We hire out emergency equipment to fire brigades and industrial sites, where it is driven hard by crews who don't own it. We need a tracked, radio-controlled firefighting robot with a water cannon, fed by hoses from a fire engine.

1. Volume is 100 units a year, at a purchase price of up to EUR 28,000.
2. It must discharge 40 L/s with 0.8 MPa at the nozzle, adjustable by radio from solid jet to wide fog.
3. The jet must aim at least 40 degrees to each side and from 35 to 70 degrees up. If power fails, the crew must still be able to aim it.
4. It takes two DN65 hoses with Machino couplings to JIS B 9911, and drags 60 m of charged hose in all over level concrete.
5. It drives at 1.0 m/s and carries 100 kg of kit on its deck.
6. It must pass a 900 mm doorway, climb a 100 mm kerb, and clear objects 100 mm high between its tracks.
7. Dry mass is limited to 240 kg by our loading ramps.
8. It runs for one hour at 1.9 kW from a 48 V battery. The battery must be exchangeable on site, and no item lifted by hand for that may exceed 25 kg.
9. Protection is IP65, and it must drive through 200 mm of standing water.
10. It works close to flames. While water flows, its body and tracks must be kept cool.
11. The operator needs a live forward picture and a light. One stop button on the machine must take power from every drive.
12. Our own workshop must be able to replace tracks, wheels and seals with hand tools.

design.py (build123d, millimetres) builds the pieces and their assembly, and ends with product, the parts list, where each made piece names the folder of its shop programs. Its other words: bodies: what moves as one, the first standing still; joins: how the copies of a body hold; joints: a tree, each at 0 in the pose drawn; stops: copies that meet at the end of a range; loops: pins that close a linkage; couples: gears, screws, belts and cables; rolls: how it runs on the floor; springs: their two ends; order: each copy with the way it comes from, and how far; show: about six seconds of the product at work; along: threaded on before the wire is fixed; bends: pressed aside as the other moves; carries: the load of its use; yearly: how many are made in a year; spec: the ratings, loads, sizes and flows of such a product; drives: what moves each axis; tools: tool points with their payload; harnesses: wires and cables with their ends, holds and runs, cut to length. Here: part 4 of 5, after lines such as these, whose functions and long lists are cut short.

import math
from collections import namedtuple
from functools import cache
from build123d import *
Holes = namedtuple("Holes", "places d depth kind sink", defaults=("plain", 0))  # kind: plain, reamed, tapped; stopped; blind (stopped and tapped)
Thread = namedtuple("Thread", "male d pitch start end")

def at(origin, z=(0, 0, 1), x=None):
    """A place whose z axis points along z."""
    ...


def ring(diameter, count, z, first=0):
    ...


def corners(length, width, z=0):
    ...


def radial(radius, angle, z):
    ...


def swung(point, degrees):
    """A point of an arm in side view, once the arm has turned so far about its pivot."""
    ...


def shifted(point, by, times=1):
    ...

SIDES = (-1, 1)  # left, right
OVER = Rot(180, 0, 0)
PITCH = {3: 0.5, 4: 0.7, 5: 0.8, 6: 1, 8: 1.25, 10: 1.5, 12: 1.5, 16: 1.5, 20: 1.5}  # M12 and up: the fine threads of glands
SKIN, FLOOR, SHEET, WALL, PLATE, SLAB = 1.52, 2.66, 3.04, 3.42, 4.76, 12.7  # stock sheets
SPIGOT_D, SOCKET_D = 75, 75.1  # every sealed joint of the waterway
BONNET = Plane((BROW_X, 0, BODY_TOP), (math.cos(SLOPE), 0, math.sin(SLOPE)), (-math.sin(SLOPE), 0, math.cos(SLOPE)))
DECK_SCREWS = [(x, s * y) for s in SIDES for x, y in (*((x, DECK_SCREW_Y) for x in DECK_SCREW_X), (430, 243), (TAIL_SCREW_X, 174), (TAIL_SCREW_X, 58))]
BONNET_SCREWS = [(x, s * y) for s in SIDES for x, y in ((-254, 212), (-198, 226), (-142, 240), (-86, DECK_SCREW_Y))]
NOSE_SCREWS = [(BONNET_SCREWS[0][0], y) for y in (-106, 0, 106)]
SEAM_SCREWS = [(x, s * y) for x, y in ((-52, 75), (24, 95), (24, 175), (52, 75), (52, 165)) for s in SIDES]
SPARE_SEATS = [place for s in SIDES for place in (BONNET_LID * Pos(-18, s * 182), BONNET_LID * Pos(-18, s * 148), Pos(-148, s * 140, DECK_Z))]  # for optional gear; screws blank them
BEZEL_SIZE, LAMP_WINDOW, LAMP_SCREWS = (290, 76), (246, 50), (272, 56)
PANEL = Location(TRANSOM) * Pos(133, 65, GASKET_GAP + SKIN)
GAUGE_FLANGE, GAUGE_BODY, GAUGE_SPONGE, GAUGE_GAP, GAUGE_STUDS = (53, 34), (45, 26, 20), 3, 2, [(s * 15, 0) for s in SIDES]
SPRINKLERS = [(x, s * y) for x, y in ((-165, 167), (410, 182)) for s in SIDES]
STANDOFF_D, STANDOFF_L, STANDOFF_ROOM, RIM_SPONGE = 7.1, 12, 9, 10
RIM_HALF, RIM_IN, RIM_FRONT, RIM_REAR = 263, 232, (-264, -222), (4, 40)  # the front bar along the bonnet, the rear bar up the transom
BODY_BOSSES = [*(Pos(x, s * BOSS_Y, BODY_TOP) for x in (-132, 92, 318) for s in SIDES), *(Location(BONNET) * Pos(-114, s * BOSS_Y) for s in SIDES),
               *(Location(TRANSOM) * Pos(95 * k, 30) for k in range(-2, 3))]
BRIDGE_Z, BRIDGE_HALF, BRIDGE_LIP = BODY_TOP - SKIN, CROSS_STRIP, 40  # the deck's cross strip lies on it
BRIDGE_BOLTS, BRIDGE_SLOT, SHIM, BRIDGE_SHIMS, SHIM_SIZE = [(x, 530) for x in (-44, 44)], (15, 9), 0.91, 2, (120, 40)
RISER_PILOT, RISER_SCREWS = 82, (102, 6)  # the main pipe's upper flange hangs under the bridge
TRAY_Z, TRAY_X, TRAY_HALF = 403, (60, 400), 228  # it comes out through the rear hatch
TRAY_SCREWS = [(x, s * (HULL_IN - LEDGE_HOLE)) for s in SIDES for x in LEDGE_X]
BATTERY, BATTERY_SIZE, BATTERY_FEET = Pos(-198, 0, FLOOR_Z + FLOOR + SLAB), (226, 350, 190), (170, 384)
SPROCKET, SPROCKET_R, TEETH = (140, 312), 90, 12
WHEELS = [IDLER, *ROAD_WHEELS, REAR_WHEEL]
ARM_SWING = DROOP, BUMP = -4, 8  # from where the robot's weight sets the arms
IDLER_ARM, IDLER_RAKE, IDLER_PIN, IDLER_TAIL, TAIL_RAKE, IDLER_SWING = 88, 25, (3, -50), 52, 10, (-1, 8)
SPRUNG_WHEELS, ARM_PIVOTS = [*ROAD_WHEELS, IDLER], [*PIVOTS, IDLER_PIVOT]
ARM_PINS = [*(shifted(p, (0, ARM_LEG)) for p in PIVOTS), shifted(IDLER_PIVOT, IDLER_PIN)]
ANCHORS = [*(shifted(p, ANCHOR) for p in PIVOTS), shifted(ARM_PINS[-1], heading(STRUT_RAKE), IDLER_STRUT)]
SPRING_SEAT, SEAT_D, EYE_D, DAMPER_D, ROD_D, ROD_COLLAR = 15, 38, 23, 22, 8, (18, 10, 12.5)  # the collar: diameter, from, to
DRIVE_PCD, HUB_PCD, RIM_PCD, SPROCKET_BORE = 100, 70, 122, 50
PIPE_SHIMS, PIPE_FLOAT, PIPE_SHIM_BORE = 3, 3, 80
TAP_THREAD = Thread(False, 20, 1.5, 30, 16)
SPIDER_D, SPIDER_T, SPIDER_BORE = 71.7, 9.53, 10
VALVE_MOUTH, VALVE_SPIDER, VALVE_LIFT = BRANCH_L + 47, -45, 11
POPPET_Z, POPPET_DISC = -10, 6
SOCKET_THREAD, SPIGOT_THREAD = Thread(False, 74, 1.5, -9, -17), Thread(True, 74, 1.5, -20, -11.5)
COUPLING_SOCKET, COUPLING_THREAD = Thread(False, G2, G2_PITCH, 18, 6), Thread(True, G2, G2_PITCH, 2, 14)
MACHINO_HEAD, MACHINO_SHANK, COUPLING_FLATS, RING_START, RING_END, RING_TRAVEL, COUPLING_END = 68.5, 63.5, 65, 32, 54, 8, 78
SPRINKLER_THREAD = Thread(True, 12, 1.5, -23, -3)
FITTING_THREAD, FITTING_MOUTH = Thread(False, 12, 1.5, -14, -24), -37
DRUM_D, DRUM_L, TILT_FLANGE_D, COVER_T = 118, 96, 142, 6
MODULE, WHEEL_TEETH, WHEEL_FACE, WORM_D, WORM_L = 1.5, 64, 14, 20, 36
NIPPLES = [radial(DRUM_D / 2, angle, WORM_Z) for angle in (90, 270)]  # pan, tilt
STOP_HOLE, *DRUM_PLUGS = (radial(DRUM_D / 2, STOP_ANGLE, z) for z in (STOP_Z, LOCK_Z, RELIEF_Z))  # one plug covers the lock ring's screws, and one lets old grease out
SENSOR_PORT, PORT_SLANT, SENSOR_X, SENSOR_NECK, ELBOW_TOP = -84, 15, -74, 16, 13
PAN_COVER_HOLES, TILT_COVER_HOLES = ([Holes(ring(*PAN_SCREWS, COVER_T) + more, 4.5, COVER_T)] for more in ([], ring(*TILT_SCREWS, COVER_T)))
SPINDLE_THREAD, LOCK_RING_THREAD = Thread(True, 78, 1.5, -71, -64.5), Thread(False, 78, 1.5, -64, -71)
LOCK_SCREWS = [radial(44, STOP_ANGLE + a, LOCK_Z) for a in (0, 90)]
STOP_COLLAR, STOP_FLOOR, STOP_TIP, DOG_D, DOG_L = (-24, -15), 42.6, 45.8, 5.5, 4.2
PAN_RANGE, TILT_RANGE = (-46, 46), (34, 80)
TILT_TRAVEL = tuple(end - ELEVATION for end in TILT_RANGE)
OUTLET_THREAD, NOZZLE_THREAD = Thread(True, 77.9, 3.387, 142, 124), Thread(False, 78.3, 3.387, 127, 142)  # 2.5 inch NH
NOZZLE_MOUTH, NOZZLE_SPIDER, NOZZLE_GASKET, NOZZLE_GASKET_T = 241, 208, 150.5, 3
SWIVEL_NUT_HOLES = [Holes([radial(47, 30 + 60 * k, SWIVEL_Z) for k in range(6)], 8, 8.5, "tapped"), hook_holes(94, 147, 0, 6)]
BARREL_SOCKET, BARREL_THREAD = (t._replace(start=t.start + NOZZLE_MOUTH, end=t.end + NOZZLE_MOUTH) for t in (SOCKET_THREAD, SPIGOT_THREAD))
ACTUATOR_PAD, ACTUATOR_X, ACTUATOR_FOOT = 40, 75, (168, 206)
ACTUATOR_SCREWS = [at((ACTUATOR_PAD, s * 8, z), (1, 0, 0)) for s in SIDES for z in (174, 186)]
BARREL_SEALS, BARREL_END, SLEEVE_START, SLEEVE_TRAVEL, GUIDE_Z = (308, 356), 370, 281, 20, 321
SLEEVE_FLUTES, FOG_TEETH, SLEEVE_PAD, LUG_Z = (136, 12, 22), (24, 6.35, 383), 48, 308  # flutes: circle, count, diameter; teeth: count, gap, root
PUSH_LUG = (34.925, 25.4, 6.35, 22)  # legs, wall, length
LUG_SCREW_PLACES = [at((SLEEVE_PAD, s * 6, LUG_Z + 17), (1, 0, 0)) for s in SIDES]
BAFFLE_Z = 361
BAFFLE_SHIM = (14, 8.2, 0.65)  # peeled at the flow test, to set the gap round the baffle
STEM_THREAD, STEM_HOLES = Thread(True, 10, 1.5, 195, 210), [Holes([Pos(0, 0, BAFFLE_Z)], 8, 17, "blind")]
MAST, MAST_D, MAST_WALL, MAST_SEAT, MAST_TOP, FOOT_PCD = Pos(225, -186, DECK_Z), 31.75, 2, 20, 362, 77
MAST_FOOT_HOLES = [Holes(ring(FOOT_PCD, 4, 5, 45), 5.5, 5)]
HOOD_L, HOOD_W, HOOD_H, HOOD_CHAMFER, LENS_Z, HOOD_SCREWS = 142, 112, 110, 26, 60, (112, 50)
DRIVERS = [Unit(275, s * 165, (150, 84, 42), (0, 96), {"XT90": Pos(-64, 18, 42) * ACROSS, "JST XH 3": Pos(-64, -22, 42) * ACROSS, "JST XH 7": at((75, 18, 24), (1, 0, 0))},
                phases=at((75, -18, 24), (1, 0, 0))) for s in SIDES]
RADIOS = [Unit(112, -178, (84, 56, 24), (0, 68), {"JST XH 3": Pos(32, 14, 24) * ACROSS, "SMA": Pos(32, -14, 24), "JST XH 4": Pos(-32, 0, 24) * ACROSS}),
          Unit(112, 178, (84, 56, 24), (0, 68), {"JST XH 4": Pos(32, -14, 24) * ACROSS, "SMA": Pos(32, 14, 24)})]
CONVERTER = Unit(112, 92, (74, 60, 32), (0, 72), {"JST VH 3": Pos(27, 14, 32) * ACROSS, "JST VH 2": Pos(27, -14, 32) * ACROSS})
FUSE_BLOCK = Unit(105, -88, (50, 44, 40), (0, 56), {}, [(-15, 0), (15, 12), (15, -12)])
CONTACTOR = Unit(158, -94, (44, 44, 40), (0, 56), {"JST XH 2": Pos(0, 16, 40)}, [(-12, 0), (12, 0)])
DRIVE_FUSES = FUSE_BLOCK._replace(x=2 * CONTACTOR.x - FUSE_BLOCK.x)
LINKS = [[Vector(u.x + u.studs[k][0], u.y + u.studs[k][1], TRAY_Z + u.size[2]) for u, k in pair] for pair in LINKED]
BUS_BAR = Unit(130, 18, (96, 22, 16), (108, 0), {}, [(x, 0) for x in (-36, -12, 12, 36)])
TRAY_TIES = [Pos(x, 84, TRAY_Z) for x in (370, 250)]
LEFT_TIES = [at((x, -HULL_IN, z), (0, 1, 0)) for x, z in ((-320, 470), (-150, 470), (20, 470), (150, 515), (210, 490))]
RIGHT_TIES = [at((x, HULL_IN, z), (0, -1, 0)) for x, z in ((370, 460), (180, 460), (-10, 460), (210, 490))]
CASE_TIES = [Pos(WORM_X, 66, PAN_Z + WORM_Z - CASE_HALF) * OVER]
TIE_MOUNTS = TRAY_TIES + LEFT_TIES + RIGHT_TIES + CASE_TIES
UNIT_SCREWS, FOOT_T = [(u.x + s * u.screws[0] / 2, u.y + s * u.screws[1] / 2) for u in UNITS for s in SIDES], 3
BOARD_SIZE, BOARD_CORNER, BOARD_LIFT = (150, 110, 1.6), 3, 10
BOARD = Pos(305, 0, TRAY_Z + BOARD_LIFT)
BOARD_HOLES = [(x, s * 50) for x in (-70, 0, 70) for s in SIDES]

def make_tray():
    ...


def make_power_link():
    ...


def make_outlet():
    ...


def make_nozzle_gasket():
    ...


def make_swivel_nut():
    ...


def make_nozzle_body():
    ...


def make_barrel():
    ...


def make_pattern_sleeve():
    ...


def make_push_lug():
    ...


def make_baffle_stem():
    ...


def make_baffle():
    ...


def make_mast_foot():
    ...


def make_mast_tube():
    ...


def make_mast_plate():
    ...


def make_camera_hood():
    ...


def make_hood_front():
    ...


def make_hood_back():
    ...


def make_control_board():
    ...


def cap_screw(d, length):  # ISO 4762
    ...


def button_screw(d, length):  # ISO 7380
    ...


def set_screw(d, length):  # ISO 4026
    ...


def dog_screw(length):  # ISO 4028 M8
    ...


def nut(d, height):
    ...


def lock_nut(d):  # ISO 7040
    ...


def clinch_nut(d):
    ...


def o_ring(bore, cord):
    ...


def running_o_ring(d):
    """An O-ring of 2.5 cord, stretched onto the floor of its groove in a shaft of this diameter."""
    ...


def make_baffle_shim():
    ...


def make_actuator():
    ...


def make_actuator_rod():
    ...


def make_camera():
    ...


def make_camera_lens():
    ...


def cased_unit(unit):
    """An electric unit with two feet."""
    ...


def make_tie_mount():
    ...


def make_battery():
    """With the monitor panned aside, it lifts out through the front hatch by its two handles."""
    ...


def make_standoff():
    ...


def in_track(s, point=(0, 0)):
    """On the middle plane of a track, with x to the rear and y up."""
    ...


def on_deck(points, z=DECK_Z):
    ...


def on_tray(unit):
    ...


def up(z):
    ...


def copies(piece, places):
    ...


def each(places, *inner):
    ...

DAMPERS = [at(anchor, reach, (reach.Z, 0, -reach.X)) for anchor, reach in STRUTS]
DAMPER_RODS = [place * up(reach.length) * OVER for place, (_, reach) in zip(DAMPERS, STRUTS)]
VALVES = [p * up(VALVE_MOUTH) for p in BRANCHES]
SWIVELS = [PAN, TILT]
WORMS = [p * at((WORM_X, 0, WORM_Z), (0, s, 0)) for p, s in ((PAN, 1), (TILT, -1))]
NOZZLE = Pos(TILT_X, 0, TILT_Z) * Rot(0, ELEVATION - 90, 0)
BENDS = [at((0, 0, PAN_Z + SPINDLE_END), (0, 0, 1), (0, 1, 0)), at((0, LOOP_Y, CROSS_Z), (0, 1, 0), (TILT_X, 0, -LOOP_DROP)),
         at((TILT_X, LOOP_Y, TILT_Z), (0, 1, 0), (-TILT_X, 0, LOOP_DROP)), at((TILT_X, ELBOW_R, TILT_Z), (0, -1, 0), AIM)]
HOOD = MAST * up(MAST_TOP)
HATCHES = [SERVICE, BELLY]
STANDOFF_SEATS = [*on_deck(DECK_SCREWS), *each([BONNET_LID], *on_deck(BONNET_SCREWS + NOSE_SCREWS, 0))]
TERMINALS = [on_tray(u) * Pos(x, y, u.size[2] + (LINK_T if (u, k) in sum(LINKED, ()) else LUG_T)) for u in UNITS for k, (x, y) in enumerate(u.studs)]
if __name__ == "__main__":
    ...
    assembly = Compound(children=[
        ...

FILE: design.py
        NOZZLE * make_outlet(),  # Outlet-1
        NOZZLE * up(NOZZLE_GASKET) * OVER * make_nozzle_gasket(),  # Nozzle gasket-1
        NOZZLE * make_nozzle_body(),  # Nozzle body-1
        NOZZLE * make_swivel_nut(),  # Swivel nut-1
        *copies(dog_screw(12), each(each([NOZZLE], *SWIVEL_NUT_HOLES[0].places), up(0.7))),  # Swivel screw
        NOZZLE * make_barrel(),  # Barrel-1
        NOZZLE * up(NOZZLE_MOUTH - 4.5) * o_ring(71, 2.5),  # Barrel O-ring-1
        *copies(running_o_ring(SPIGOT_D), each([NOZZLE], *map(up, BARREL_SEALS))),  # Sleeve O-ring
        NOZZLE * make_baffle_stem(),  # Baffle stem-1
        NOZZLE * up(NOZZLE_SPIDER) * OVER * lock_nut(10),  # Stem nut-1
        NOZZLE * up(BAFFLE_Z) * make_baffle_shim(),  # Baffle shim-1
        NOZZLE * up(BAFFLE_SHIM[2]) * make_baffle(),  # Baffle-1
        NOZZLE * up(372 + BAFFLE_SHIM[2]) * cap_screw(8, 25),  # Baffle screw-1
        NOZZLE * make_pattern_sleeve(),  # Pattern sleeve-1
        NOZZLE * radial(50.5, 180, GUIDE_Z) * set_screw(6, 16),  # Guide screw-1
        NOZZLE * Pos(SLEEVE_PAD, 0, LUG_Z) * make_push_lug(),  # Push lug-1
        *copies(cap_screw(4, 12), each(each([NOZZLE], *LUG_SCREW_PLACES), up(PUSH_LUG[2]))),  # Push lug screw
        NOZZLE * make_actuator(),  # Actuator-1
        NOZZLE * Pos(ACTUATOR_X, 0) * make_actuator_rod(),  # Actuator rod-1
        NOZZLE * Pos(ACTUATOR_X, 0, LUG_Z + PUSH_LUG[2]) * cap_screw(5, 16),  # Rod screw-1
        *copies(cap_screw(4, 12), each(each([NOZZLE], *ACTUATOR_SCREWS), up(6))),  # Actuator screw

        MAST * make_mast_foot(),  # Mast foot-1
        *copies(button_screw(5, 12), each([MAST], *MAST_FOOT_HOLES[0].places)),  # Mast screw
        *copies(clinch_nut(5), each(each([MAST], *ring(FOOT_PCD, 4, -PLATE, 45)), OVER)),  # Mast nut
        MAST * up(MAST_SEAT) * make_mast_tube(),  # Mast tube-1
        HOOD * make_mast_plate(),  # Mast plate-1
        HOOD * make_camera_hood(),  # Camera hood-1
        HOOD * Rot(0, 0, 180) * make_hood_front(),  # Hood front-1
        HOOD * make_hood_back(),  # Hood back-1
        *copies(clinch_nut(4), each([HOOD], *corners(*HOOD_SCREWS, SHEET + SKIN))),  # Hood nut
        *copies(button_screw(4, 8), each(each([HOOD], *corners(*HOOD_SCREWS)), OVER)),  # Hood screw
        HOOD * at((-HOOD_L / 2, 0, LENS_Z), (-1, 0, 0)) * make_camera(),  # Camera-1
        HOOD * at((-HOOD_L / 2, 0, LENS_Z), (-1, 0, 0)) * make_camera_lens(),  # Camera lens-1
        HOOD * at((SKIN - HOOD_L / 2, 0, LENS_Z), (1, 0, 0)) * nut(50, 5),  # Camera nut-1

        BATTERY * make_battery(),  # Battery-1
        *copies(cap_screw(8, 12), each([BATTERY], *corners(*BATTERY_FEET, FOOT_T))),  # Battery screw
        Location() * make_tray(),  # Tray-1
        *copies(cap_screw(6, 12), on_deck(TRAY_SCREWS, TRAY_Z)),  # Tray screw
        *copies(clinch_nut(4), each(on_deck(UNIT_SCREWS, TRAY_Z - SHEET), OVER)),  # Tray nut
        *copies(cased_unit(DRIVERS[0]), [on_tray(u) for u in DRIVERS]),  # Motor driver
        on_tray(RADIOS[0]) * cased_unit(RADIOS[0]),  # Video radio-1
        on_tray(RADIOS[1]) * cased_unit(RADIOS[1]),  # Control radio-1
        on_tray(CONVERTER) * cased_unit(CONVERTER),  # Converter-1
        on_tray(CONTACTOR) * cased_unit(CONTACTOR),  # Contactor-1
        on_tray(FUSE_BLOCK) * cased_unit(FUSE_BLOCK),  # Fuse block-1
        on_tray(DRIVE_FUSES) * cased_unit(DRIVE_FUSES),  # Drive fuse block-1
        *copies(make_power_link(), [at((a + b) / 2, x=b - a) for a, b in LINKS]),  # Power link
        on_tray(BUS_BAR) * cased_unit(BUS_BAR),  # Bus bar-1
        *copies(cap_screw(4, 10), on_deck(UNIT_SCREWS, TRAY_Z + FOOT_T)),  # Unit screw
        *copies(lock_nut(5), TERMINALS),  # Terminal nut
        *copies(make_tie_mount(), TIE_MOUNTS),  # Tie mount
        BOARD * make_control_board(),  # Control board-1
        *copies(make_standoff(), each([BOARD], *on_deck(BOARD_HOLES, -BOARD_LIFT))),  # Standoff
        *copies(cap_screw(3, 6), each([BOARD], *on_deck(BOARD_HOLES, BOARD_SIZE[2]))),  # Board screw
    ])


# ======== Product

RED, BLACK = "#d0202a paint", "#17181a paint"
S235, DC01, C45, INOX = "mild steel S235", "steel DC01", "steel C45", "stainless steel 304"
ALU, ALU_SHEET, EPDM, PIN_STEEL = "aluminium 6061-T6", "aluminium 5052-H32", "rubber EPDM", "stainless steel 420"
BRIGHT, ZINC, DARK, ANODISED, RUBBER = "stainless steel", "zinc steel", "blackened steel", "anodised aluminium", "black rubber"


def xyz(place, point=(0, 0, 0)):
    return [round(v, 3) for v in (place * Pos(point)).position]


def way(place, direction=(0, 0, 1)):
    return [round(v, 6) for v in (place * Pos(direction)).position - place.position]


def back(place):
    return way(place, (0, 0, -1))


def threads(*items):
    """Threads on the piece's axis, and tapped holes."""
    axial = [{"male": t.male, "d": t.d, "pitch": t.pitch, "from": [0, 0, t.start], "to": [0, 0, t.end]} for t in items if isinstance(t, Thread)]
    tapped = [{"male": False, "d": h.d, "pitch": PITCH[h.d], "from": xyz(p), "to": xyz(p, (0, 0, -h.depth))} for h in items if isinstance(h, Holes) for p in h.places]
    return {"threads": axial + tapped + [t for t in items if isinstance(t, dict)]} if items else {}


def made(names, material, finish, *planned, folder=None):
    return {name: {"folder": folder or name.lower().replace(" ", "_"), "material": material, "finish": finish, **threads(*planned)} for name in names.split(", ")}


def standard(names, size, finish=BRIGHT, **more):
    return {name: {"bought": size, "finish": finish, **more} for name in names.split(", ")}


def locked(names, size, finish=BRIGHT):
    """Stainless screws whose thread comes coated to DIN 267-28: it locks and seals."""
    return standard(names, f"{size} A2 with locking patch", finish)


def unit(names, sold_as, material, finish, grams, *own):
    return {name: {"bought": sold_as, "material": material, "finish": finish, "grams": grams, **threads(*own)} for name in names.split(", ")}


def stud(d, length):
    return Thread(True, d, PITCH.get(d, 1.5), 0, -length)


def studs(d, length, points, z):
    return [{"male": True, "d": d, "pitch": PITCH[d], "from": [x, y, z], "to": [x, y, z + length]} for x, y in points]


DRIVE_UNIT = "brushless gear motor 48 V 880 W 3000 rpm with Hall sensors, 24 V spring brake and right-angle hypoid gearbox 30:1, hollow shaft 25, 160 N m at peak, 75 rated"
PAN_UNIT = "sealed planetary gear motor 42 mm, 24 V, 250 rpm, 1.3 N m, 2.2 A, multi-turn absolute encoder on RS-485 with checksum, IP67"
TILT_UNIT = "sealed planetary gear motor 42 mm, 24 V, 110 rpm, 2.7 N m, 2.1 A, multi-turn absolute encoder on RS-485 with checksum, IP67"
ACTUATOR_UNIT = "electric linear actuator 24 V, 400 N at 0.5 A, 5 mm/s, stroke 25, self-locking, IP67"
DAMPER_UNIT = "sealed coil-over oil damper with spring seat and bump rubber, 95 to 111 between 14 mm eyes"
COUPLING_UNIT = "Machino fire hose coupling DN65, male end with push ring, JIS B 9911, tail G2, 16 bar"
LAMP_UNIT, CAMERA_UNIT = "sealed LED light bar 24 V 24 W, flush mount, IP67", "sealed 1080p AHD camera 12-24 V 3 W, M50 barrel, IP67"
STOP_UNIT = "emergency stop button 16 mm, twist release, 1 NC, 5 A, IP65"

PIECES = {
    **made("Hull floor, Hull rim, Belly cover, Battery rail, Tray ledge, Bridge, Arm plate, Arm hub, Tension slide, Tension lug, Body boss", S235, RED),
    **made("Hull side left, Hull side right", S235, RED, folder="hull_side"),
    **made("Outer frame", S235, RED, folder="track_frame"), **made("Inner frame", S235, BLACK, folder="track_frame"),
    **made("Idler arm", S235, BLACK), **made("Idler hub", S235, BLACK, folder="arm_hub"),
    **made("Bonnet, Body top, Body side left, Body side right, Switch panel", DC01, RED),
    **made("Front lid, Rear lid, Side plate left, Side plate right", ALU_SHEET, RED),
    **made("Service cover", DC01, "#3b3438 paint"),
    **made("Camera hood, Hood front, Hood back, Case cover, Sensor bracket, Gauge bracket", DC01, BLACK),
    **made("Lamp bezel, Mast foot, Mast tube, Mast plate", S235, BLACK),
    **made("Panel gasket, Junction gasket, Nozzle gasket, Base gasket", EPDM, RUBBER),
    **made("Service gasket, Rim gasket, Deck gasket, Bonnet gasket, Gauge gasket", "foam", "black foam"),
    **made("Stop post, Pivot post, Idler axle", INOX, BRIGHT, folder="post"),
    **made("Wheel, Sprocket rim", "PA6", "#26272a plastic"), **made("Rear wheel", "PA6", "#c3c6c8 plastic", folder="wheel"),
    **made("Arm pin, Anchor post, Worm", PIN_STEEL, BRIGHT),
    **made("Arm axle, End washer, Main pipe, Pipe flange, Riser flange, Pipe shim, Bridge shim, Spider, Valve spring, Baffle, Sprinkler cap, Pan stop ring, Tilt stop ring", INOX, BRIGHT),
    **made("Bearing spacer, Frame spacer, Arm spacer, Plate spacer, Pin sleeve, Anchor sleeve, Drive housing, Sprocket", ALU, ANODISED),
    **made("Road spring, Front spring, Idler spring", "spring steel", BLACK),
    **made("Drive shaft", PIN_STEEL, BRIGHT), **made("Sprocket hub", C45, ZINC),
    **made("Sprinkler", INOX, BRIGHT, SPRINKLER_THREAD),
    **made("Tap boss", INOX, BRIGHT, TAP_THREAD),
    **made("Y flange, Y branch, Cross pipe, Neck flange", INOX, RED),
    **made("Valve housing", INOX, RED, SOCKET_THREAD),
    **made("Poppet", "acetal (POM)", "white plastic"),
    **made("Valve seat", ALU, BLACK, SPIGOT_THREAD, COUPLING_SOCKET),
    **made("Monitor base, Pan housing, Tilt housing, Pan cover, Tilt cover", ALU, RED),
    **made("Base ring, Worm case, Hand knob, Pattern sleeve, Push lug", ALU, BLACK),
    **made("Spindle", INOX, RED, SPINDLE_THREAD),
    **made("Worm wheel", "phosphor bronze", "bronze"),
    **made("Lock ring", "brass C360", "brass", LOCK_RING_THREAD),
    **made("Junction box, Junction lid", ALU, "#b4b8bc paint"),
    **made("Outlet", INOX, RED, OUTLET_THREAD),
    **made("Nozzle body", ALU, BLACK, BARREL_SOCKET), **made("Swivel nut", ALU, BLACK, NOZZLE_THREAD),
    **made("Barrel", ALU, ANODISED, BARREL_THREAD),
    **made("Baffle stem", INOX, BRIGHT, STEM_THREAD),
    **made("Tray", ALU_SHEET, "aluminium"), **made("Power link", "copper", "tin"),
    **made("Control board", "FR4", "green"),

    **standard("Bridge bolt", "ISO4017 M8x25"), **standard("Bridge washer", "ISO7089 M8"), **locked("Tension screw", "ISO4017 M6x50"), **standard("Rim screw", "ISO4762 M6x70"),
    **standard("Gauge nut", "ISO10511 M4"), **standard("Terminal nut", "ISO7040 M5"), **standard("Rim nut", "ISO7040 M6"), **standard("Bridge nut", "ISO7040 M8"), **standard("Stem nut", "ISO7040 M10"),
    **standard("Lid nut, Gland nut", "ISO4035 M12x1.5"),
    **standard("Spare nut, Mast nut, Service nut", "CLINCH M5", material=INOX), **standard("Panel nut, Hood nut, Tray nut", "CLINCH M4", material=INOX),
    **locked("Service screw, Blanking screw", "ISO7380 M5x8", DARK), **locked("Belly screw", "ISO7380 M5x10", DARK),
    **locked("Deck screw, Bonnet screw, Mast screw", "ISO7380 M5x12", DARK), **locked("Plate screw", "ISO7380 M5x16", DARK),
    **locked("Nose screw", "ISO10642 M5x12", RED), **locked("Seam screw", "ISO10642 M5x16", RED), **locked("Socket screw", "ISO4762 M3x8", DARK),
    **locked("Lamp screw", "ISO7380 M4x12", DARK), **locked("Box lid screw", "ISO7380 M4x12"), **locked("Panel screw, Hood screw, Case cover screw, Bracket screw", "ISO7380 M4x8"),
    **locked("Hull bolt", "ISO4017 M10x30"), **locked("Inner frame bolt, Outer frame bolt, Axle bolt, Shaft bolt", "ISO4017 M10x25"),
    **locked("Inner anchor bolt", "ISO4017 M8x20"), **locked("Outer anchor bolt", "ISO4017 M8x16"),
    **locked("Slide screw", "ISO10642 M10x35"), **locked("Lug screw", "ISO10642 M5x18"),
    **locked("Battery screw", "ISO4762 M8x12"), **locked("Neck screw, Baffle screw, Foot screw", "ISO4762 M8x25"),
    **locked("Housing screw, Hub screw", "ISO4762 M8x30"), **locked("Inlet screw", "ISO4762 M8x35"),
    **locked("Riser screw", "ISO10642 M6x16"), **locked("Monitor screw", "ISO4762 M5x20", DARK),
    **locked("Tray screw", "ISO4762 M6x12"), **locked("Rod screw", "ISO4762 M5x16"), **locked("Board screw", "ISO4762 M3x6"), **locked("Strip screw", "ISO4762 M3x20"),
    **locked("Unit screw", "ISO4762 M4x10"), **locked("Case screw", "ISO4762 M4x25"),
    **locked("Pan cover screw, Tilt cover screw, Motor screw, Push lug screw, Actuator screw, Box screw", "ISO4762 M4x12"),
    **locked("Drum plug", "ISO4026 M5x8"), **locked("Knob screw", "ISO4026 M4x6"), **locked("Lock screw", "ISO4026 M4x5"), **locked("Guide screw", "ISO4026 M6x16"),
    **standard("Pin clip", "DIN6799 12"),
    **standard("Wheel bearing outer, Wheel bearing inner", "BEARING 6204"), **standard("Worm bearing outer, Worm bearing inner", "BEARING 6902"),
    **standard("Inlet O-ring, Spigot O-ring, Barrel O-ring", "ORING 71x2.5", RUBBER), **standard("Spindle O-ring, Sleeve O-ring", "ORING 70x2.5", RUBBER), **standard("Flange O-ring", "ORING 114x2.5", RUBBER),
    **standard("Wall O-ring", "ORING 124x2.5", RUBBER), **standard("Cover O-ring", "ORING 81x2.5", RUBBER), **standard("Coupling O-ring", "ORING 52x2.5", RUBBER), **standard("Worm O-ring", "ORING 12.5x1.5", RUBBER),

    **unit("Drive bearing outer, Drive bearing inner", "sealed ball bearing 6206-2RS 30 x 62 x 16", "bearing steel", "steel", 100),
    **unit("Swivel bearing outer, Swivel bearing inner", "thin section bearing 80 x 100 x 10, stainless, sealed, 15 kN", "stainless steel", BRIGHT, 76),
    **unit("Rim washer, Body washer", "large washer 6.4 x 18 x 1.6, ISO 7093", INOX, BRIGHT, 3),
    **unit("Body screw", "button head screw with collar M6 x 10, ISO 7380-2, A2 with locking patch", INOX, BRIGHT, 4, stud(6, 10)),
    **unit("Hull nut", "self-clinching standoff M5 x 12, through thread", INOX, BRIGHT, 2.1, Thread(False, 5, PITCH[5], STANDOFF_L, 0)),
    **unit("Drain valve", "snap-in umbrella check valve 50 mm, for a 6 mm hole", "silicone", RUBBER, 5),
    **unit("Sensor elbow", "elbow fitting, male M8 coated with sealant to female M12 x 1.5, 100 bar", INOX, BRIGHT, 45,
           {"male": True, "d": 8, "pitch": PITCH[8], "from": [-SENSOR_X - DRUM_D / 2 - 2, 0, 0], "to": [-SENSOR_X - DRUM_D / 2 + 8, 0, 0]}, Thread(False, 12, PITCH[12], ELBOW_TOP, 2)),
    **unit("Pressure sensor", "pressure sensor 0 to 25 bar, 5 V, RS-485, M12 x 1.5 with face seal, with cable, IP68", INOX, BRIGHT, 70, stud(12, 9)),
    **unit("Aerial gland", "flat deck cable gland M12 x 1.5 with a reducing seal, for cables of 2 to 5 mm", "PA6", "#34302f plastic", 5, stud(12, 12)),
    **unit("Stop screw", "dog point set screw M8 x 16, ISO 4028, A2 with locking patch", INOX, BRIGHT, 5, stud(8, 16 - DOG_L)),
    **unit("Swivel screw", "dog point set screw M8 x 12, ISO 4028, A2 with locking patch", INOX, BRIGHT, 3, stud(8, 12 - DOG_L)),
    **unit("Baffle shim", "laminated shim ring 8 x 14 x 1, peels by 0.05", INOX, BRIGHT, 0.5),
    **unit("Worm shim", "laminated shim ring 22 x 28 x 1, peels by 0.05", INOX, BRIGHT, 0.8), **unit("Base pin", "coiled spring pin 6 x 35, ISO 8750", INOX, BRIGHT, 5),
    **unit("Track", "endless rubber track 125 x 50.8 x 45, flame-retardant, aramid cords, drive lugs 32 x 20 on moulded-in steel cores", "rubber CR", RUBBER, 8400),
    **unit("Wheel circlip", "bore circlip DIN 472 47 x 1.75, groove 49.5 x 1.85", "stainless spring steel", BRIGHT, 6.5),
    **unit("Box seal", "bonded seal M4, 4.5 x 7 x 1, nitrile", INOX, BRIGHT, 0.1), **unit("Bridge seal, Anchor seal, Housing seal", "bonded seal M8, 8.7 x 14 x 1, nitrile", INOX, BRIGHT, 0.6),
    **unit("Monitor seal", "bonded seal M5, 5.7 x 10 x 1, nitrile", INOX, BRIGHT, 0.3),
    **unit("Hull seal", "bonded seal M10, 10.7 x 16 x 1.5, nitrile", INOX, BRIGHT, 1), **unit("Sprinkler seal", "bonded seal M12, 12.7 x 18 x 1.5, nitrile", INOX, BRIGHT, 1.1),
    **unit("Hose fitting", "hose union, female M12 x 1.5 with sealing ring to the swivel nut of a swaged DN6 hose end, 100 bar", "brass", "nickel", 20, FITTING_THREAD),
    **unit("Drain cock", "drain cock M8, thread coated with sealant, 16 bar", "brass", "nickel", 12, stud(8, 9)),
    **unit("Inlet coupling", COUPLING_UNIT, "aluminium", ANODISED, 190, COUPLING_THREAD), **unit("Push ring", COUPLING_UNIT, "aluminium", ANODISED, 45),
    **unit("Shaft seal", "rotary shaft seal 30 x 47 x 7, type AS, nbr", "rubber", RUBBER, 15),
    **unit("Arm bush", "flanged bronze and PTFE bush 20 x 23 x 16.5", "bronze", "bronze", 16),
    **unit("Drive key", "parallel key DIN 6885 A 8 x 7 x 70", C45, "steel", 30), **unit("Hub key", "parallel key DIN 6885 A 8 x 7 x 50", C45, "steel", 21),
    **unit("Wheel key", "parallel key DIN 6885 A 5 x 5 x 36", INOX, BRIGHT, 7),
    **unit("Damper body", DAMPER_UNIT, "aluminium", BLACK, 80), **unit("Damper rod", DAMPER_UNIT, "steel", "chrome", 47), **unit("Bump rubber", DAMPER_UNIT, "rubber NR", RUBBER, 3),
    **unit("Spring retainer", "slotted spring retainer 38 mm, for a coil-over damper with an 8 mm rod", "steel", ZINC, 32),
    **unit("Drive gearbox", DRIVE_UNIT, "aluminium", "grey paint", 3600, Holes(ring(DRIVE_PCD, 4, -WALL, 45), 8, 20)),
    **unit("Drive motor", DRIVE_UNIT, "aluminium", BLACK, 4200), **unit("Drive brake", DRIVE_UNIT, "steel", BLACK, 1000), **unit("Drive output", DRIVE_UNIT, "steel", "steel", 520),
    **unit("Pan motor", PAN_UNIT, "aluminium", BLACK, 720), **unit("Pan motor shaft", PAN_UNIT, "steel", "steel", 11),
    **unit("Tilt motor", TILT_UNIT, "aluminium", BLACK, 720), **unit("Tilt motor shaft", TILT_UNIT, "steel", "steel", 11),
    **unit("Actuator", ACTUATOR_UNIT, "aluminium", BLACK, 380), **unit("Actuator rod", ACTUATOR_UNIT, INOX, BRIGHT, 37, Holes([up(LUG_Z)], 5, 13)),
    **unit("Pipe bend", "butt-weld elbow 90 degrees, short radius, DN65 76 x 4, GB/T 12459", INOX, RED, 720),
    **unit("Grease nipple", "grease nipple DIN 71412 A M6", INOX, BRIGHT, 3, stud(6, 5.5)),
    **unit("Distributor", "four-way distributor with strainer and face seal, M20 x 1.5 to the swivel nuts of swaged DN6 hose ends, 40 bar", "brass", "nickel", 200, stud(20, 11)),
    **unit("Breather", "membrane breather plug M12 x 1.5, IP68", "PA6", "#34302f plastic", 8, stud(12, 12)),
    **unit("Lamp gland", "brass cable gland M12 x 1.5 for 5 mm cable", "brass", "nickel", 14, stud(12, 10)),
    **unit("Camera gland", "brass cable gland M12 x 1.5, long thread, for 4 mm cable", "brass", "nickel", 15, stud(12, 12)),
    **unit("Box gland", "nylon cable gland M16 x 1.5 for 5.5 mm cable", "PA6", "black plastic", 6, stud(16, 6)),
    **unit("Sensor gland", "nylon cable gland M12 x 1.5 for 3.4 mm cable", "PA6", "black plastic", 4, stud(12, 6)),
    **unit("Twin gland", "nylon cable gland M16 x 1.5 with a two-hole insert, for 5.5 and 3.4 mm cables", "PA6", "black plastic", 6, stud(16, 6)),
    **unit("Conduit gland", "conduit cable gland M20 x 1.5 for 10 mm conduit", "brass", "nickel", 70, stud(20, 6)),
    **unit("Terminal strip", "spring terminal strip, 14 ways, three entries a way, 6 A, with two bridges", "PA6", "grey plastic", 18),
    **unit("Cable tie", "cable tie 4.8 x 300", "PA6", "white plastic", 2),
    **unit("Tie mount", "self-adhesive cable tie mount 20 x 20", "PA6", "white plastic", 1),
    **unit("Deck socket", "circular panel socket M20, 12 pins, 5 A, with leads, IP68", "aluminium", RED, 35, stud(20, 16), Thread(True, 20, 1, 3, 10)),
    **unit("Deck plug", "circular angled plug M20, 12 pins, 5 A, for 10 mm conduit, IP68", "zinc", "#45423f paint", 60, Thread(False, 20, 1, 3, 10)),
    **unit("Charge socket", "charging socket M20 with cap, 2 poles, 60 V 15 A, with leads, IP67", "zinc", "#45423f paint", 70, stud(20, 18)),
    **unit("Socket nut", "panel nut M20 x 1.5", "brass", "nickel", 9, Thread(False, 20, 1.5, 0, 4)),
    **unit("Button nut", "panel nut M16 x 1", "brass", "nickel", 4, Thread(False, 16, 1, 0, 3)),
    **unit("Camera nut", "panel nut M50 x 1.5", "brass", "nickel", 32, Thread(False, 50, 1.5, 0, 5)),
    **unit("Power button", "latching stainless push button switch 16 mm, 60 V 5 A, IP67", INOX, BRIGHT, 20, Thread(True, 16, 1, 0, -12)),
    **unit("Stop button", STOP_UNIT, "PA6", "black plastic", 12, Thread(True, 16, 1, 0, -10)), **unit("Stop knob", STOP_UNIT, "PA6", "#a5101a plastic", 5),
    **unit("Battery gauge", "potted battery gauge 48 V, flange 53 x 34, two M4 studs, IP67", "ABS", "#4c5358 plastic", 38, *studs(4, -10, GAUGE_STUDS, -GAUGE_BODY[2])),
    **unit("Lamp", LAMP_UNIT, "aluminium", BLACK, 620, Holes(corners(*LAMP_SCREWS, -SKIN), 4, 10)), **unit("Lamp lens", LAMP_UNIT, "PC", "#c9ccd0 plastic", 50),
    **unit("Camera", CAMERA_UNIT, INOX, BRIGHT, 230, stud(50, 14)), **unit("Camera lens", CAMERA_UNIT, "glass", "#23272b plastic", 12),
    **unit("Video antenna", "whip antenna 1.4 GHz with loading coil, M12 stud and base seal", "spring steel", BLACK, 150, stud(12, 12)),
    **unit("Control antenna", "whip antenna 433 MHz with loading coils, M12 stud and base seal", "spring steel", BLACK, 150, stud(12, 12)),
    **unit("Battery", "lithium iron phosphate battery pack 48 V 40 Ah with protection board (BMS), thermistor, SB175 socket, fused charging port and two handles", "steel", "#27466e paint", 19500),
    **unit("Motor driver", "brushless motor driver 48 V 25 A, limited to 45 A for 10 s, CAN, precharge and brake output", "aluminium", BLACK, 560),
    **unit("Video radio", "video transmitter 1.4 GHz, 24 V 8 W, with camera supply", "aluminium", ANODISED, 160),
    **unit("Control radio", "radio modem 433 MHz, 24 V 3 W, serial", "aluminium", ANODISED, 140),
    **unit("Converter", "sealed DC-DC converter 48 V to 24 V, 10 A, current limited", "aluminium", ANODISED, 300),
    **unit("Contactor", "sealed DC contactor 48 V 100 A, coil 24 V", "PBT-GF30", "black plastic", 210, *studs(5, 10, CONTACTOR.studs, CONTACTOR.size[2])),
    **unit("Fuse block", "fuse block with fuses 58 V: 80 A main, 5 A for the converter", "PBT-GF30", "black plastic", 100, *studs(5, 10, FUSE_BLOCK.studs, FUSE_BLOCK.size[2])),
    **unit("Drive fuse block", "fuse block with fuses 58 V: 30 A slow for each track driver", "PBT-GF30", "black plastic", 100, *studs(5, 10, DRIVE_FUSES.studs, DRIVE_FUSES.size[2])),
    **unit("Bus bar", "insulated bus bar 100 A, four M5 studs", "PBT-GF30", "black plastic", 90, *studs(5, 10, BUS_BAR.studs, BUS_BAR.size[2])),
    **unit("Standoff", "hexagon standoff M3 x 10, male and female", "brass", "nickel", 2, stud(3, 6), Thread(False, 3, 0.5, BOARD_LIFT, 3)),
}


def named(piece, *numbers):
    return [f"{piece}-{k}" for k in numbers]


def first(piece, count):
    return named(piece, *range(1, count + 1))


def share(k, count, *pieces):
    """The k-th set of so many copies of each of these pieces."""
    return [name for piece in pieces for name in named(piece, *range(k * count + 1, (k + 1) * count + 1))]


def put(names, direction=None, travel=40, **more):
    step = {"put": [names] if isinstance(names, str) else names, **more}
    return step | {"from": list(direction), "travel": travel} if direction else step


def lead(names, *moves):
    """A step that comes in by several straight moves, each a direction and a length, from its place outward."""
    return put(names, path=[list(Vector(direction) * length) for direction, length in moves])


def slip_in(piece, places, bend):
    """A ring of screws round a pipe bend: those that it overhangs come in from its two sides."""
    sets = {}
    for k, place in enumerate(places, 1):
        x, y, _ = xyz(bend.inverse() * place)
        sets.setdefault(math.copysign(1, y) if x > 0 and abs(y) < 44 else 0, []).append(f"{piece}-{k}")
    return [lead(names, (way(bend), 14), (way(bend, Y), 46 * s), (way(bend), 150)) if s else put(names, way(bend), 150) for s, names in sets.items()]


def way_to_boss(boss):
    """A body screw comes in between track and skirt, or through the rear hatch."""
    x, y, z = xyz(boss)
    return [(back(boss), 30), *([(X, 330 - x), (DOWN, z - 380), (Y, math.copysign(160, y))] if abs(y) > RIM_IN else [(FRONT, 110), (Z, 130)])]


def group(name, *inner):
    return {"group": name, "steps": list(inner)}


def bearing(piece, k):
    return [f"{piece} outer-{k}", f"{piece} inner-{k}"]


def hinge(name, on, point, axis, **more):
    return {"name": name, "type": "hinge", "on": on, "moves": name, "at": point, "axis": list(axis), **more}


def slide(name, on, point, axis, travel, **more):
    return hinge(name, on, point, axis, range=[0, travel], **more) | {"type": "slide"}


X, Y, Z, FRONT, LEFT, DOWN = (1, 0, 0), (0, 1, 0), (0, 0, 1), (-1, 0, 0), (0, -1, 0), (0, 0, -1)
HANDS = ("left", "right")
WHEEL_NAMES = ("idler", "road wheel 1", "road wheel 2", "road wheel 3", "rear wheel")
bodies, joins, joints, stops, loops, couples, springs, bends, drives, order = {"hull": ["Hull floor-1"]}, [], [], [], [], [], [], [], [], []

# ---- Hull
joins += [["Hull floor-1", other, "weld"] for other in ("Hull side left-1", "Hull side right-1", *first("Battery rail", 2))]  # MIG
joins += [["Hull rim-1", other, "weld"] for other in ("Hull floor-1", "Hull side left-1", "Hull side right-1")]  # all round
joins += [["Hull floor-1", name, "press"] for name in first("Service nut", 8)] + [["Hull rim-1", name, "press"] for name in first("Hull nut", len(STANDOFF_SEATS))]
for i, hand in enumerate(HANDS):
    joins += [[f"Hull side {hand}-1", name, "weld"] for name in share(i, 2, "Tray ledge")]
    order += [group(f"{hand} wall", put(f"Hull side {hand}-1"), put(share(i, 2, "Tray ledge"), (Y, LEFT)[i]))]
order += [group("rim", put("Hull rim-1"), put(first("Hull nut", len(DECK_SCREWS)), DOWN, 10), put(first("Hull nut", len(STANDOFF_SEATS))[len(DECK_SCREWS):], -BONNET.z_dir, 10)),
          put("Hull floor-1"), *[put(share(k, 4, "Service nut"), back(hatch), 10) for k, hatch in enumerate(HATCHES)], put(first("Battery rail", 2), Z, 450),
          put("@left wall", LEFT), put("@right wall", Y), put("@rim", Z, 100)]

for i, (s, hand) in enumerate(zip(SIDES, HANDS)):
    inward, outward, k = (0, -s, 0), (0, s, 0), i + 1
    arms = []
    for j, name in enumerate(WHEEL_NAMES):
        w, wheel, sprung, n = 5 * i + j, f"{hand} {name}", j < 4, (j - 1) % 4
        a = 4 * i + n
        shaft, spacers = (f"Arm axle-{a + 1}", share(a, 2, "Arm spacer")) if sprung else (f"Idler axle-{k}", share(i, 2, "Frame spacer"))
        arm, damper, piston = (f"{hand} {part} {j}" if j else f"{hand} idler {part}" for part in ("arm", "damper", "damper rod"))
        roller = f"Wheel-{4 * i + j + 1}" if sprung else f"Rear wheel-{k}"
        bodies[wheel] = [roller, *share(w, 2, "Wheel bearing outer", "Wheel circlip")]
        joins += [[roller, outer, "press"] for outer in share(w, 2, "Wheel bearing outer")] + [[clip, roller, "snap"] for clip in share(w, 2, "Wheel circlip")]
        couples += [{"follows": wheel, "drive": f"{hand} track", "between": [roller, f"Sprocket-{k}"], "belt": f"Track-{k}"}]
        order += [group(wheel, put(roller), put(bearing("Wheel bearing", 2 * w + 1), inward), put(f"Bearing spacer-{w + 1}", outward, 110),
                        put(bearing("Wheel bearing", 2 * w + 2), outward), put(f"Wheel circlip-{2 * w + 1}", inward), put(f"Wheel circlip-{2 * w + 2}", outward),
                        put(shaft, outward, 140), put(spacers[0], inward), put(spacers[1], outward))]
        if sprung:
            hub, *plates = (f"Arm hub-{3 * i + j}", *share(3 * i + n, 2, "Arm plate")) if j else (f"Idler hub-{k}", *share(i, 2, "Idler arm"))
            pin, cylinder, piston_rod, bumper, retainer, post = share(a, 1, "Arm pin", "Damper body", "Damper rod", "Bump rubber", "Spring retainer", "Stop post")
            bushes, bolts, sleeves = (share(a, 2, piece) for piece in ("Arm bush", "Axle bolt", "Pin sleeve"))
            spring = (f"Idler spring-{k}", f"Front spring-{k}", *share(i, 2, "Road spring"))[j]
            strut, eye, pivot, swing = DAMPERS[a], DAMPER_RODS[a], ARM_PIVOTS[n], ARM_SWING if j else IDLER_SWING
            rest, *ends = (Vector(shifted(pivot, swung(shifted(ARM_PINS[n], pivot, -1), angle))) - Vector(ANCHORS[n]) for angle in (0, *swing))
            rocking = {} if j else {"range": sorted(round(rest.get_signed_angle(end), 2) for end in ends)}
            arms += [arm]
            bodies |= {arm: [hub, *plates, *bushes, pin, *sleeves, *share(a, 2, "Pin clip"), shaft, *spacers, *bolts, f"Bearing spacer-{w + 1}", *share(w, 2, "Wheel bearing inner")],
                       damper: [cylinder], piston: [piston_rod, bumper, retainer]}
            joins += [[hub, p, "weld"] for p in plates] + [[hub, b, "press"] for b in bushes]
            joins += [[clip, pin, "snap"] for clip in share(a, 2, "Pin clip")] + [[bumper, piston_rod, "press"]]
            bends += [[bumper, cylinder]]
            joints += [hinge(arm, "hull", xyz(in_track(s, pivot)), Y, range=swing), hinge(damper, "hull", xyz(strut), Y, **rocking),
                       slide(piston, damper, xyz(strut), back(strut), 0) | {"range": sorted(round(rest.length - end.length, 2) for end in ends)}]
            loops += [{"between": [piston, arm], "at": xyz(eye), "axis": Y}]
            stops += [{"joint": arm, "at": angle, "between": [plates[0], post]} for angle in swing]
            springs += [{"copy": spring, "from": [damper, xyz(strut, (0, 0, SPRING_SEAT))], "to": [piston, xyz(eye, (0, 0, SPRING_SEAT))]}]
            order += [group(damper, put([cylinder, piston_rod, bumper]), put(spring, way(strut), 110), lead(retainer, (way(eye), 1.6), (way(eye, FRONT), 50))),
                      group(arm, put(hub), put(plates[0], inward), put(plates[1], outward), put(bushes[0], inward), put(bushes[1], outward), put("@" + damper, Z if j else DOWN),
                            put(sleeves, Z if j else DOWN), put(pin, outward, 140), put(share(a, 2, "Pin clip"), Z, 20), put("@" + wheel, DOWN if j else FRONT, 140),
                            put(bolts[0], inward), put(bolts[1], outward))]
        joints += [hinge(wheel, arm if sprung else "hull", xyz(in_track(s, WHEELS[j])), LEFT)]

    track, gearbox, output, housing, shaft = f"{hand} track", *share(i, 1, "Drive gearbox", "Drive output", "Drive housing", "Drive shaft")
    bodies[track] = [shaft, output, *share(i, 1, "Sprocket", "Sprocket hub", "End washer", "Shaft bolt", "Drive key", "Hub key"), *share(i, 2, "Drive bearing inner", "Sprocket rim"),
                     *share(i, 4, "Hub screw", "Rim screw", "Rim nut"), *share(i, 8, "Rim washer")]
    joins += [[housing, f"Shaft seal-{k}", "press"]] + [[shaft, name, "press"] for name in (*share(i, 2, "Drive bearing inner"), *share(i, 1, "Drive key", "Hub key"))]
    joints += [hinge(track, "hull", xyz(in_track(s, SPROCKET)), LEFT)]
    drives += [{"joint": track, "by": [gearbox, output], "rated": 75, "peak": 160, "speed": 600, "brake": True}]  # 1.0 m/s
    order += [
        group(f"{hand} shaft", put(shaft), put(bearing("Drive bearing", 2 * k - 1), inward, 90), put(bearing("Drive bearing", 2 * k), outward, 90), put(f"Drive key-{k}", X)),
        group(f"{hand} housing", put(housing), put(f"Shaft seal-{k}", inward, 70), put(f"@{hand} shaft", inward, 130), put(f"Flange O-ring-{k}", inward, 100), put(f"Hub key-{k}", X)),
        put(f"Inner frame-{k}", outward), put([*share(i, 4, "Stop post", "Anchor post"), f"Pivot post-{4 * k}"], outward),
        *[lead(share(i, 5, large) + share(i, 4, small), (inward, 40), (Z, 400)) for large, small in (("Hull seal", "Anchor seal"), ("Hull bolt", "Inner anchor bolt"))],
        lead([gearbox, output, *share(i, 1, "Drive motor", "Drive brake")], (inward, 35), (Z, 330)), put(f"@{hand} housing", outward, 120),
        put(share(i, 4, "Housing seal"), outward), put(share(i, 4, "Housing screw"), outward),
        put(share(i, 4, "Pivot post")[:3], outward), put(share(i, 3, "Inner frame bolt"), inward),
        put(share(i, 8, "Anchor sleeve")[::2], outward, 140), *[put("@" + arm, outward, 150) for arm in arms],
        put(share(i, 8, "Anchor sleeve")[1::2], outward, 70), put(f"@{hand} rear wheel", outward),
        group(f"{hand} sprocket", put(f"Sprocket-{k}"), put(f"Sprocket hub-{k}", outward, 50), put(share(i, 4, "Hub screw"), outward),
              put(f"Sprocket rim-{2 * k - 1}", inward), put(f"Sprocket rim-{2 * k}", outward), put(share(2 * i + 1, 4, "Rim washer"), outward),
              put(share(i, 4, "Rim screw"), outward, 100), put(share(2 * i, 4, "Rim washer"), inward), put(share(i, 4, "Rim nut"), inward)),
        put(f"@{hand} sprocket", outward, 140), put(f"End washer-{k}", outward, 50), put(f"Shaft bolt-{k}", outward, 70),
        put(f"Track-{k}", in_place="wound"),
        put(f"Outer frame-{k}", outward), put([*share(i, 8, "Outer frame bolt"), *share(i, 4, "Outer anchor bolt")], outward)]
    for t, side in ((2 * i, inward), (2 * i + 1, outward)):
        order += [put(name, side) for name in share(t, 1, "Tension lug")] + [put(share(t, 2, "Lug screw"), side)]
        order += [put(name, side) for name in share(t, 1, "Tension slide", "Slide screw")] + [put(f"Tension screw-{t + 1}", FRONT, 55)]
    order += [put(share(i, 5, "Plate spacer"), outward), put(f"Side plate {hand}-1", outward), put(share(i, 5, "Plate screw"), outward)]

# ---- Pipework, TIG welded in a jig. Valve seats, couplings and the nozzle's barrel go in with thread locker
joins += [["Main pipe-1", other, "weld"] for other in ("Pipe flange-1", "Riser flange-1", "Tap boss-1")] + [["Y branch-1", "Y branch-2", "weld"]]
inlet_steps = [put("Y flange-1"), *[put(f"{piece}-{k}", way(place), 80) for piece in ("Y branch", "Valve housing", "Spider") for k, place in enumerate(VALVES, 1)]]
for k, (hand, place) in enumerate(zip(HANDS, VALVES), 1):
    valve = f"{hand} check valve"
    release, coupling = f"{hand} push ring", share(k - 1, 1, "Push ring", "Inlet coupling")
    bodies |= {valve: [f"Poppet-{k}"], release: coupling[:1]}
    joins += [[f"Y branch-{k}", "Y flange-1", "weld"], [f"Y branch-{k}", f"Valve housing-{k}", "weld"], [f"Spider-{k}", f"Valve housing-{k}", "weld"]]
    joints += [slide(valve, "hull", xyz(place), back(place), VALVE_LIFT), slide(release, "hull", xyz(place, (0, 0, RING_START)), way(place), RING_TRAVEL, holds_by="hand")]
    stops += [{"joint": release, "at": travel, "between": coupling} for travel in (0, RING_TRAVEL)]
    stops += [{"joint": valve, "at": 0, "between": [f"Poppet-{k}", f"Valve seat-{k}"]}, {"joint": valve, "at": VALVE_LIFT, "between": [f"Poppet-{k}", f"Spider-{k}"]}]
    springs += [{"copy": f"Valve spring-{k}", "from": ["hull", xyz(place, (0, 0, VALVE_SPIDER + SPIDER_T))], "to": [valve, xyz(place, (0, 0, POPPET_Z - POPPET_DISC))]}]
    order += [group(f"{hand} coupling", put(f"Valve seat-{k}"), put(f"Inlet O-ring-{k + 1}", back(place)), put(f"Coupling O-ring-{k}", way(place)), put(coupling, way(place)))]
    inlet_steps += [put(name, way(place), 80) for name in (*share(k - 1, 1, "Valve spring", "Poppet"), f"@{hand} coupling")]
order += [
    group("main", put("Main pipe-1"), put("Pipe flange-1", X), put("Riser flange-1", Z), put("Tap boss-1", Y), put("Distributor-1", Y)),
    group("inlet", *inlet_steps, put("Inlet O-ring-1", FRONT), put("Wall O-ring-1", FRONT), put("Drain cock-1", DOWN)),
    lead("@main", (FRONT, 50), (Z, 400)), put("Bridge-1", Z, 70), *[put(share(i, 2, piece), (0, s, 0)) for i, s in enumerate(SIDES) for piece in ("Bridge seal", "Bridge bolt")],
    *[put(name, Z, 70) for name in first("Bridge shim", 2 * BRIDGE_SHIMS)],
    *[lead(share(i, 2, piece), (Y, -18 * s), (DOWN, 25), (FRONT, 140), (Z, 100)) for piece in ("Bridge washer", "Bridge nut") for i, s in enumerate(SIDES)],
    put(first("Riser screw", RISER_SCREWS[1]), Z), *[put(name, Z, 400) for name in first("Pipe shim", PIPE_SHIMS)],
    put("@inlet", X), *[lead(share(i, 2, "Inlet screw"), (FRONT, 70), (Y, 50 * s), (Z, 400)) for i, s in enumerate(SIDES)],
    put("Service gasket-1", X), put("Service cover-1", X), put(first("Service screw", 4), X), put("Charge socket-1", X), lead("Socket nut-1", (FRONT, 20), (Z, 100), (FRONT, 40), (Z, 200)),
    put("Lamp gland-1", FRONT), put("Gland nut-1", X)]

# ---- Electrics, upper body and mast
joins += [["Body top-1", "Bonnet-1", "weld"], *([top, f"Body side {hand}-1", "weld"] for top in ("Bonnet-1", "Body top-1") for hand in HANDS)]  # TIG, ground flush
BOSS_SETS = [range(1, 7), range(7, 9), range(9, len(BODY_BOSSES) + 1)]  # under deck, bonnet and transom
joins += [[skin, name, "weld"] for skin, numbers in zip(("Body top-1", "Bonnet-1", "Body top-1"), BOSS_SETS) for name in named("Body boss", *numbers)]
joins += [["Front lid-1", name, "press"] for name in first("Spare nut", len(SPARE_SEATS))] + [["Body top-1", name, "press"] for name in first("Panel nut", 4)]
joins += [["Rear lid-1", name, "press"] for name in first("Mast nut", 4)]
joins += [["Tray-1", name, "press"] for name in first("Tray nut", len(UNIT_SCREWS))]
joins += [["Mast tube-1", "Mast foot-1", "weld"], ["Mast tube-1", "Mast plate-1", "weld"]]
joins += [[*share(k, 1, "Sprinkler", "Sprinkler cap"), "press"] for k in range(len(SPRINKLERS))]
for k, end in enumerate(("Hood front-1", "Hood back-1")):
    joins += [["Camera hood-1", end, "weld"]] + [[end, name, "press"] for name in share(k, 2, "Hood nut")]
TIES_ON = [[f"Tie mount-{TIE_MOUNTS.index(p) + 1}" for p in places] for places in (TRAY_TIES, LEFT_TIES, RIGHT_TIES, CASE_TIES)]
order += [
    put(named("Cable tie", 3, 4), in_place="tied"), put("Battery-1", Z, 420), put(first("Battery screw", 4), Z),
    group("tray", put("Tray-1"), put(first("Tray nut", len(UNIT_SCREWS)), DOWN, 10),
          put([*first("Motor driver", 2), *share(0, 1, "Video radio", "Control radio", "Converter", "Contactor", "Fuse block", "Drive fuse block", "Bus bar")], Z),
          put(first("Unit screw", len(UNIT_SCREWS)), Z, 70), put(first("Power link", 2), Z), put(first("Standoff", 6), Z), put("Control board-1", Z), put(first("Board screw", 6), Z)),
    lead("@tray", (Z, 10), (X, 30), (Z, 170)), put(first("Tray screw", 4), Z, 180),
    put(TIES_ON[0], Z, 170),
    *[lead(name, (way(place), 30), *[(FRONT, 130)] * (abs(place.position.X) < BRIDGE_HALF), (Z, 130)) for name, place in zip(TIES_ON[1] + TIES_ON[2], LEFT_TIES + RIGHT_TIES)],
    group("upper body", put("Body top-1"), put("Bonnet-1", FRONT), put("Body side left-1", LEFT), put("Body side right-1", Y),
          *[put(named("Body boss", *numbers), back(BODY_BOSSES[numbers[0]]), 10) for numbers in BOSS_SETS],
          put(first("Panel nut", 4), back(PANEL), 10), put(["Lamp-1", "Lamp lens-1"], X), put("Lamp bezel-1", FRONT), put(first("Lamp screw", 4), FRONT)),
    put("Rim gasket-1", Z, 100), put("@upper body", Z, 240),
    *[lead(f"{piece}-{k}", *way_to_boss(boss)) for k, boss in enumerate(BODY_BOSSES, 1) for piece in ("Body washer", "Body screw")],
    group("switch panel", put("Switch panel-1"), put("Gauge gasket-1", way(PANEL)), put(["Battery gauge-1", "Power button-1"], way(PANEL)),
          put("Gauge bracket-1", back(PANEL)), put(first("Gauge nut", 2), back(PANEL)), put(["Stop button-1", "Stop knob-1"], way(PANEL)), put(first("Button nut", 2), back(PANEL))),
    put("Panel gasket-1", way(PANEL)), put("@switch panel", way(PANEL)), put(first("Panel screw", 4), way(PANEL)),
    put(first("Terminal nut", len(TERMINALS)), Z, 170),
    group("front lid", put("Front lid-1"), *[put(f"{piece}-{k}", side(seat), 10) for piece, side in (("Spare nut", back), ("Blanking screw", way)) for k, seat in enumerate(SPARE_SEATS, 1)],
          put(first("Sprinkler seal", 2), Z), put(["Breather-1", *first("Sprinkler", 2)], Z),
          put(first("Sprinkler cap", 2), Z), put(first("Lid nut", 3), DOWN), put(first("Hose fitting", 2), DOWN)),
    group("hood front", put("Hood front-1"), put(named("Hood nut", 1, 2), Z)), group("hood back", put("Hood back-1"), put(named("Hood nut", 3, 4), Z)),
    group("camera", put("Camera hood-1"), put("@hood front", FRONT), put("@hood back", X), put(["Camera-1", "Camera lens-1"], FRONT, 50), lead("Camera nut-1", (X, 50), (DOWN, 100))),
    group("mast", put("Mast foot-1"), put("Mast tube-1", Z), put("Mast plate-1", Z), put("@camera", Z), put(first("Hood screw", 4), DOWN)),
    group("rear lid", put("Rear lid-1"), put(first("Mast nut", 4), DOWN, 10), put(named("Sprinkler seal", 3, 4), Z), put("Camera gland-1", DOWN), put("Gland nut-2", Z),
          put([*named("Sprinkler", 3, 4), "Video antenna-1", "Control antenna-1", "Aerial gland-1", "Deck socket-1"], Z), put([*named("Sprinkler cap", 3, 4), *first("Socket screw", 4)], Z),
          put([*named("Lid nut", 4, 5, 6, 7, 8), "Socket nut-2"], DOWN), put(named("Hose fitting", 3, 4), DOWN), put("@mast", Z), put(first("Mast screw", 4), Z)),
    put("Deck gasket-1", Z), put("Bonnet gasket-1", BONNET.z_dir), put("@rear lid", Z, 60), put("@front lid", Z, 60),
    put([*first("Bonnet screw", len(BONNET_SCREWS)), *first("Nose screw", len(NOSE_SCREWS))], BONNET.z_dir),
    put([*first("Deck screw", len(DECK_SCREWS)), *first("Seam screw", len(SEAM_SCREWS))], Z)]
joins += [["Hull rim-1", "Rim gasket-1", "glue"], ["Body top-1", "Deck gasket-1", "glue"], ["Bonnet-1", "Bonnet gasket-1", "glue"]]  # self-adhesive
joins += [["Drain valve-1", "Belly cover-1", "snap"]] + [[tie, "Main pipe-1", "tie"] for tie in named("Cable tie", 3, 4)]
joins += [[mount, seat, "glue"] for names, seat in zip(TIES_ON, ("Tray-1", "Hull side left-1", "Hull side right-1", "Worm case-1")) for mount in names]
joins += [["Lamp lens-1", "Lamp-1", "glue"]]  # sealed by its maker

# ---- Monitor; its pipes are TIG welded. The faces of base, covers, worm cases and motors go together with flange sealant, which is left undrawn
PIPE_RUN = ["Spindle-1", "Pipe bend-1", "Cross pipe-1", "Pipe bend-2", "Pipe bend-3", "Neck flange-1"]
joins += [[a, b, "weld"] for a, b in (*zip(PIPE_RUN, PIPE_RUN[1:]), ("Spindle-2", "Pipe bend-4"), ("Pipe bend-4", "Outlet-1"))]
joins += [[tie, "Cross pipe-1", "tie"] for tie in first("Cable tie", 2)] + [["Base pin-1", "Pan housing-1", "press"]]
swivel_steps, rotor_steps, drive_steps, stators = [], [], [], []
for i, (axis, title, place, drive) in enumerate(zip(("pan", "tilt"), ("Pan", "Tilt"), SWIVELS, WORMS)):
    k, on, cover_screws, travel = i + 1, ("hull", "pan")[i], (PAN_COVER_HOLES, TILT_COVER_HOLES)[i][0].places, (PAN_RANGE, TILT_TRAVEL)[i]
    bodies[axis] = [*share(i, 1, "Spindle", "Worm wheel", "Wheel key", "Lock ring", "Cover O-ring"), f"{title} stop ring-1", *share(i, 2, "Spindle O-ring", "Swivel bearing inner", "Lock screw")]
    bodies[f"{axis} worm"] = [*share(i, 1, "Worm", "Worm O-ring", "Hand knob", "Knob screw"), f"{title} motor shaft-1", *share(i, 2, "Worm bearing inner")]
    stators += [[*share(0, 1, f"{title} housing", f"{title} cover", f"{title} motor"), *first(f"{title} cover screw", len(cover_screws)), *share(i, 2, "Swivel bearing outer", "Worm bearing outer"),
                 *share(i, 1, "Worm case", "Case cover", "Worm shim", "Grease nipple", "Stop screw"), *share(i, 2, "Drum plug"), *share(i, 4, "Case screw", "Case cover screw", "Motor screw")]]
    joins += [[f"Worm-{k}", inner, "press"] for inner in share(i, 2, "Worm bearing inner")] + [[f"Spindle-{k}", f"Wheel key-{k}", "press"]]
    joints += [hinge(axis, on, xyz(place), (Z, Y)[i], range=travel), hinge(f"{axis} worm", on, xyz(drive), way(drive))]
    stops += [{"joint": axis, "at": angle, "between": [f"{title} stop ring-1", f"Stop screw-{k}"]} for angle in travel]
    couples += [{"follows": f"{axis} worm", "drive": axis, "ratio": -WHEEL_TEETH, "between": [f"Worm-{k}", f"Worm wheel-{k}"]}]
    drives += [{"joint": axis, "by": [f"{title} motor-1", f"{title} motor shaft-1"], "speed": (23.4, 10.3)[i],
                "rated": (30, 62)[i], "peak": (41, 74)[i]}]  # worm efficiency 0.36; the peak is what the bridge's current limit lets through
    rotor_steps += [[put(f"Cover O-ring-{k}", back(place), 100), put(f"{title} cover-1", back(place), 100), put(bearing("Swivel bearing", 2 * k), back(place), 100),
                     put(f"Wheel key-{k}", way(place, X)), put(f"{title} stop ring-1", back(place), 90), put(f"Worm wheel-{k}", back(place), 90), put(bearing("Swivel bearing", 2 * k - 1), back(place)),
                     put(f"Lock ring-{k}", back(place)), *[put(name, way(place * seat), 10) for name, seat in zip(share(i, 2, "Lock screw"), LOCK_SCREWS)], *[put(name, back(place)) for name in share(i, 2, "Spindle O-ring")[::-1]]]]
    swivel_steps += [[put(f"@{axis} rotor", way(place), 100), *slip_in(f"{title} cover screw", each([place], *cover_screws), BENDS[3 * i]),
                      put(f"Grease nipple-{k}", way(place * NIPPLES[i]), 10), put([*share(i, 2, "Drum plug"), f"Stop screw-{k}"], way(place * STOP_HOLE), 15)]]
    drive_steps += [[put(f"@{axis} drive", way(place, X)), put(share(i, 4, "Case screw"), way(place, X))]]
    order += [group(f"{axis} worm", put(f"Worm-{k}"), put(bearing("Worm bearing", 2 * k - 1), back(drive)), put(bearing("Worm bearing", 2 * k), way(drive)), put(f"Worm O-ring-{k}", back(drive))),
              group(f"{axis} drive", put(f"Worm case-{k}"), put(f"@{axis} worm", way(drive), 160), put(f"Worm shim-{k}", way(drive)), put([f"{title} motor-1", f"{title} motor shaft-1"], way(drive)),
                    put(share(i, 4, "Motor screw"), way(drive), 15), put(f"Case cover-{k}", back(drive)), put(share(i, 4, "Case cover screw"), back(drive)),
                    put(f"Hand knob-{k}", back(drive)), put(f"Knob screw-{k}", way(drive, X)))]
bodies["pan"] += [*PIPE_RUN[1:], "Spigot O-ring-3", *first("Neck screw", 4), *first("Cable tie", 2), *stators[1]]
bodies["tilt"] += ["Pipe bend-4", "Spider-3", *share(0, 1, "Outlet", "Nozzle gasket", "Nozzle body", "Barrel", "Baffle stem", "Stem nut", "Baffle shim", "Baffle", "Baffle screw", "Actuator"),
                   "Barrel O-ring-1", "Swivel nut-1", *first("Swivel screw", 6), *first("Sleeve O-ring", 2), *first("Actuator screw", 4)]
bodies["pattern"] = [*share(0, 1, "Pattern sleeve", "Guide screw", "Push lug", "Actuator rod", "Rod screw"), *first("Push lug screw", 2)]
joints += [slide("pattern", "tilt", xyz(NOZZLE, (0, 0, GUIDE_Z)), way(NOZZLE), SLEEVE_TRAVEL)]  # back: fog; forward: jet
stops += [{"joint": "pattern", "at": 0, "between": ["Pattern sleeve-1", "Barrel-1"]}, {"joint": "pattern", "at": SLEEVE_TRAVEL, "between": ["Guide screw-1", "Barrel-1"]}]
drives += [{"joint": "pattern", "by": ["Actuator-1", "Actuator rod-1"], "rated": 400, "peak": 500, "speed": 5}]  # it runs to the stops on its current limit
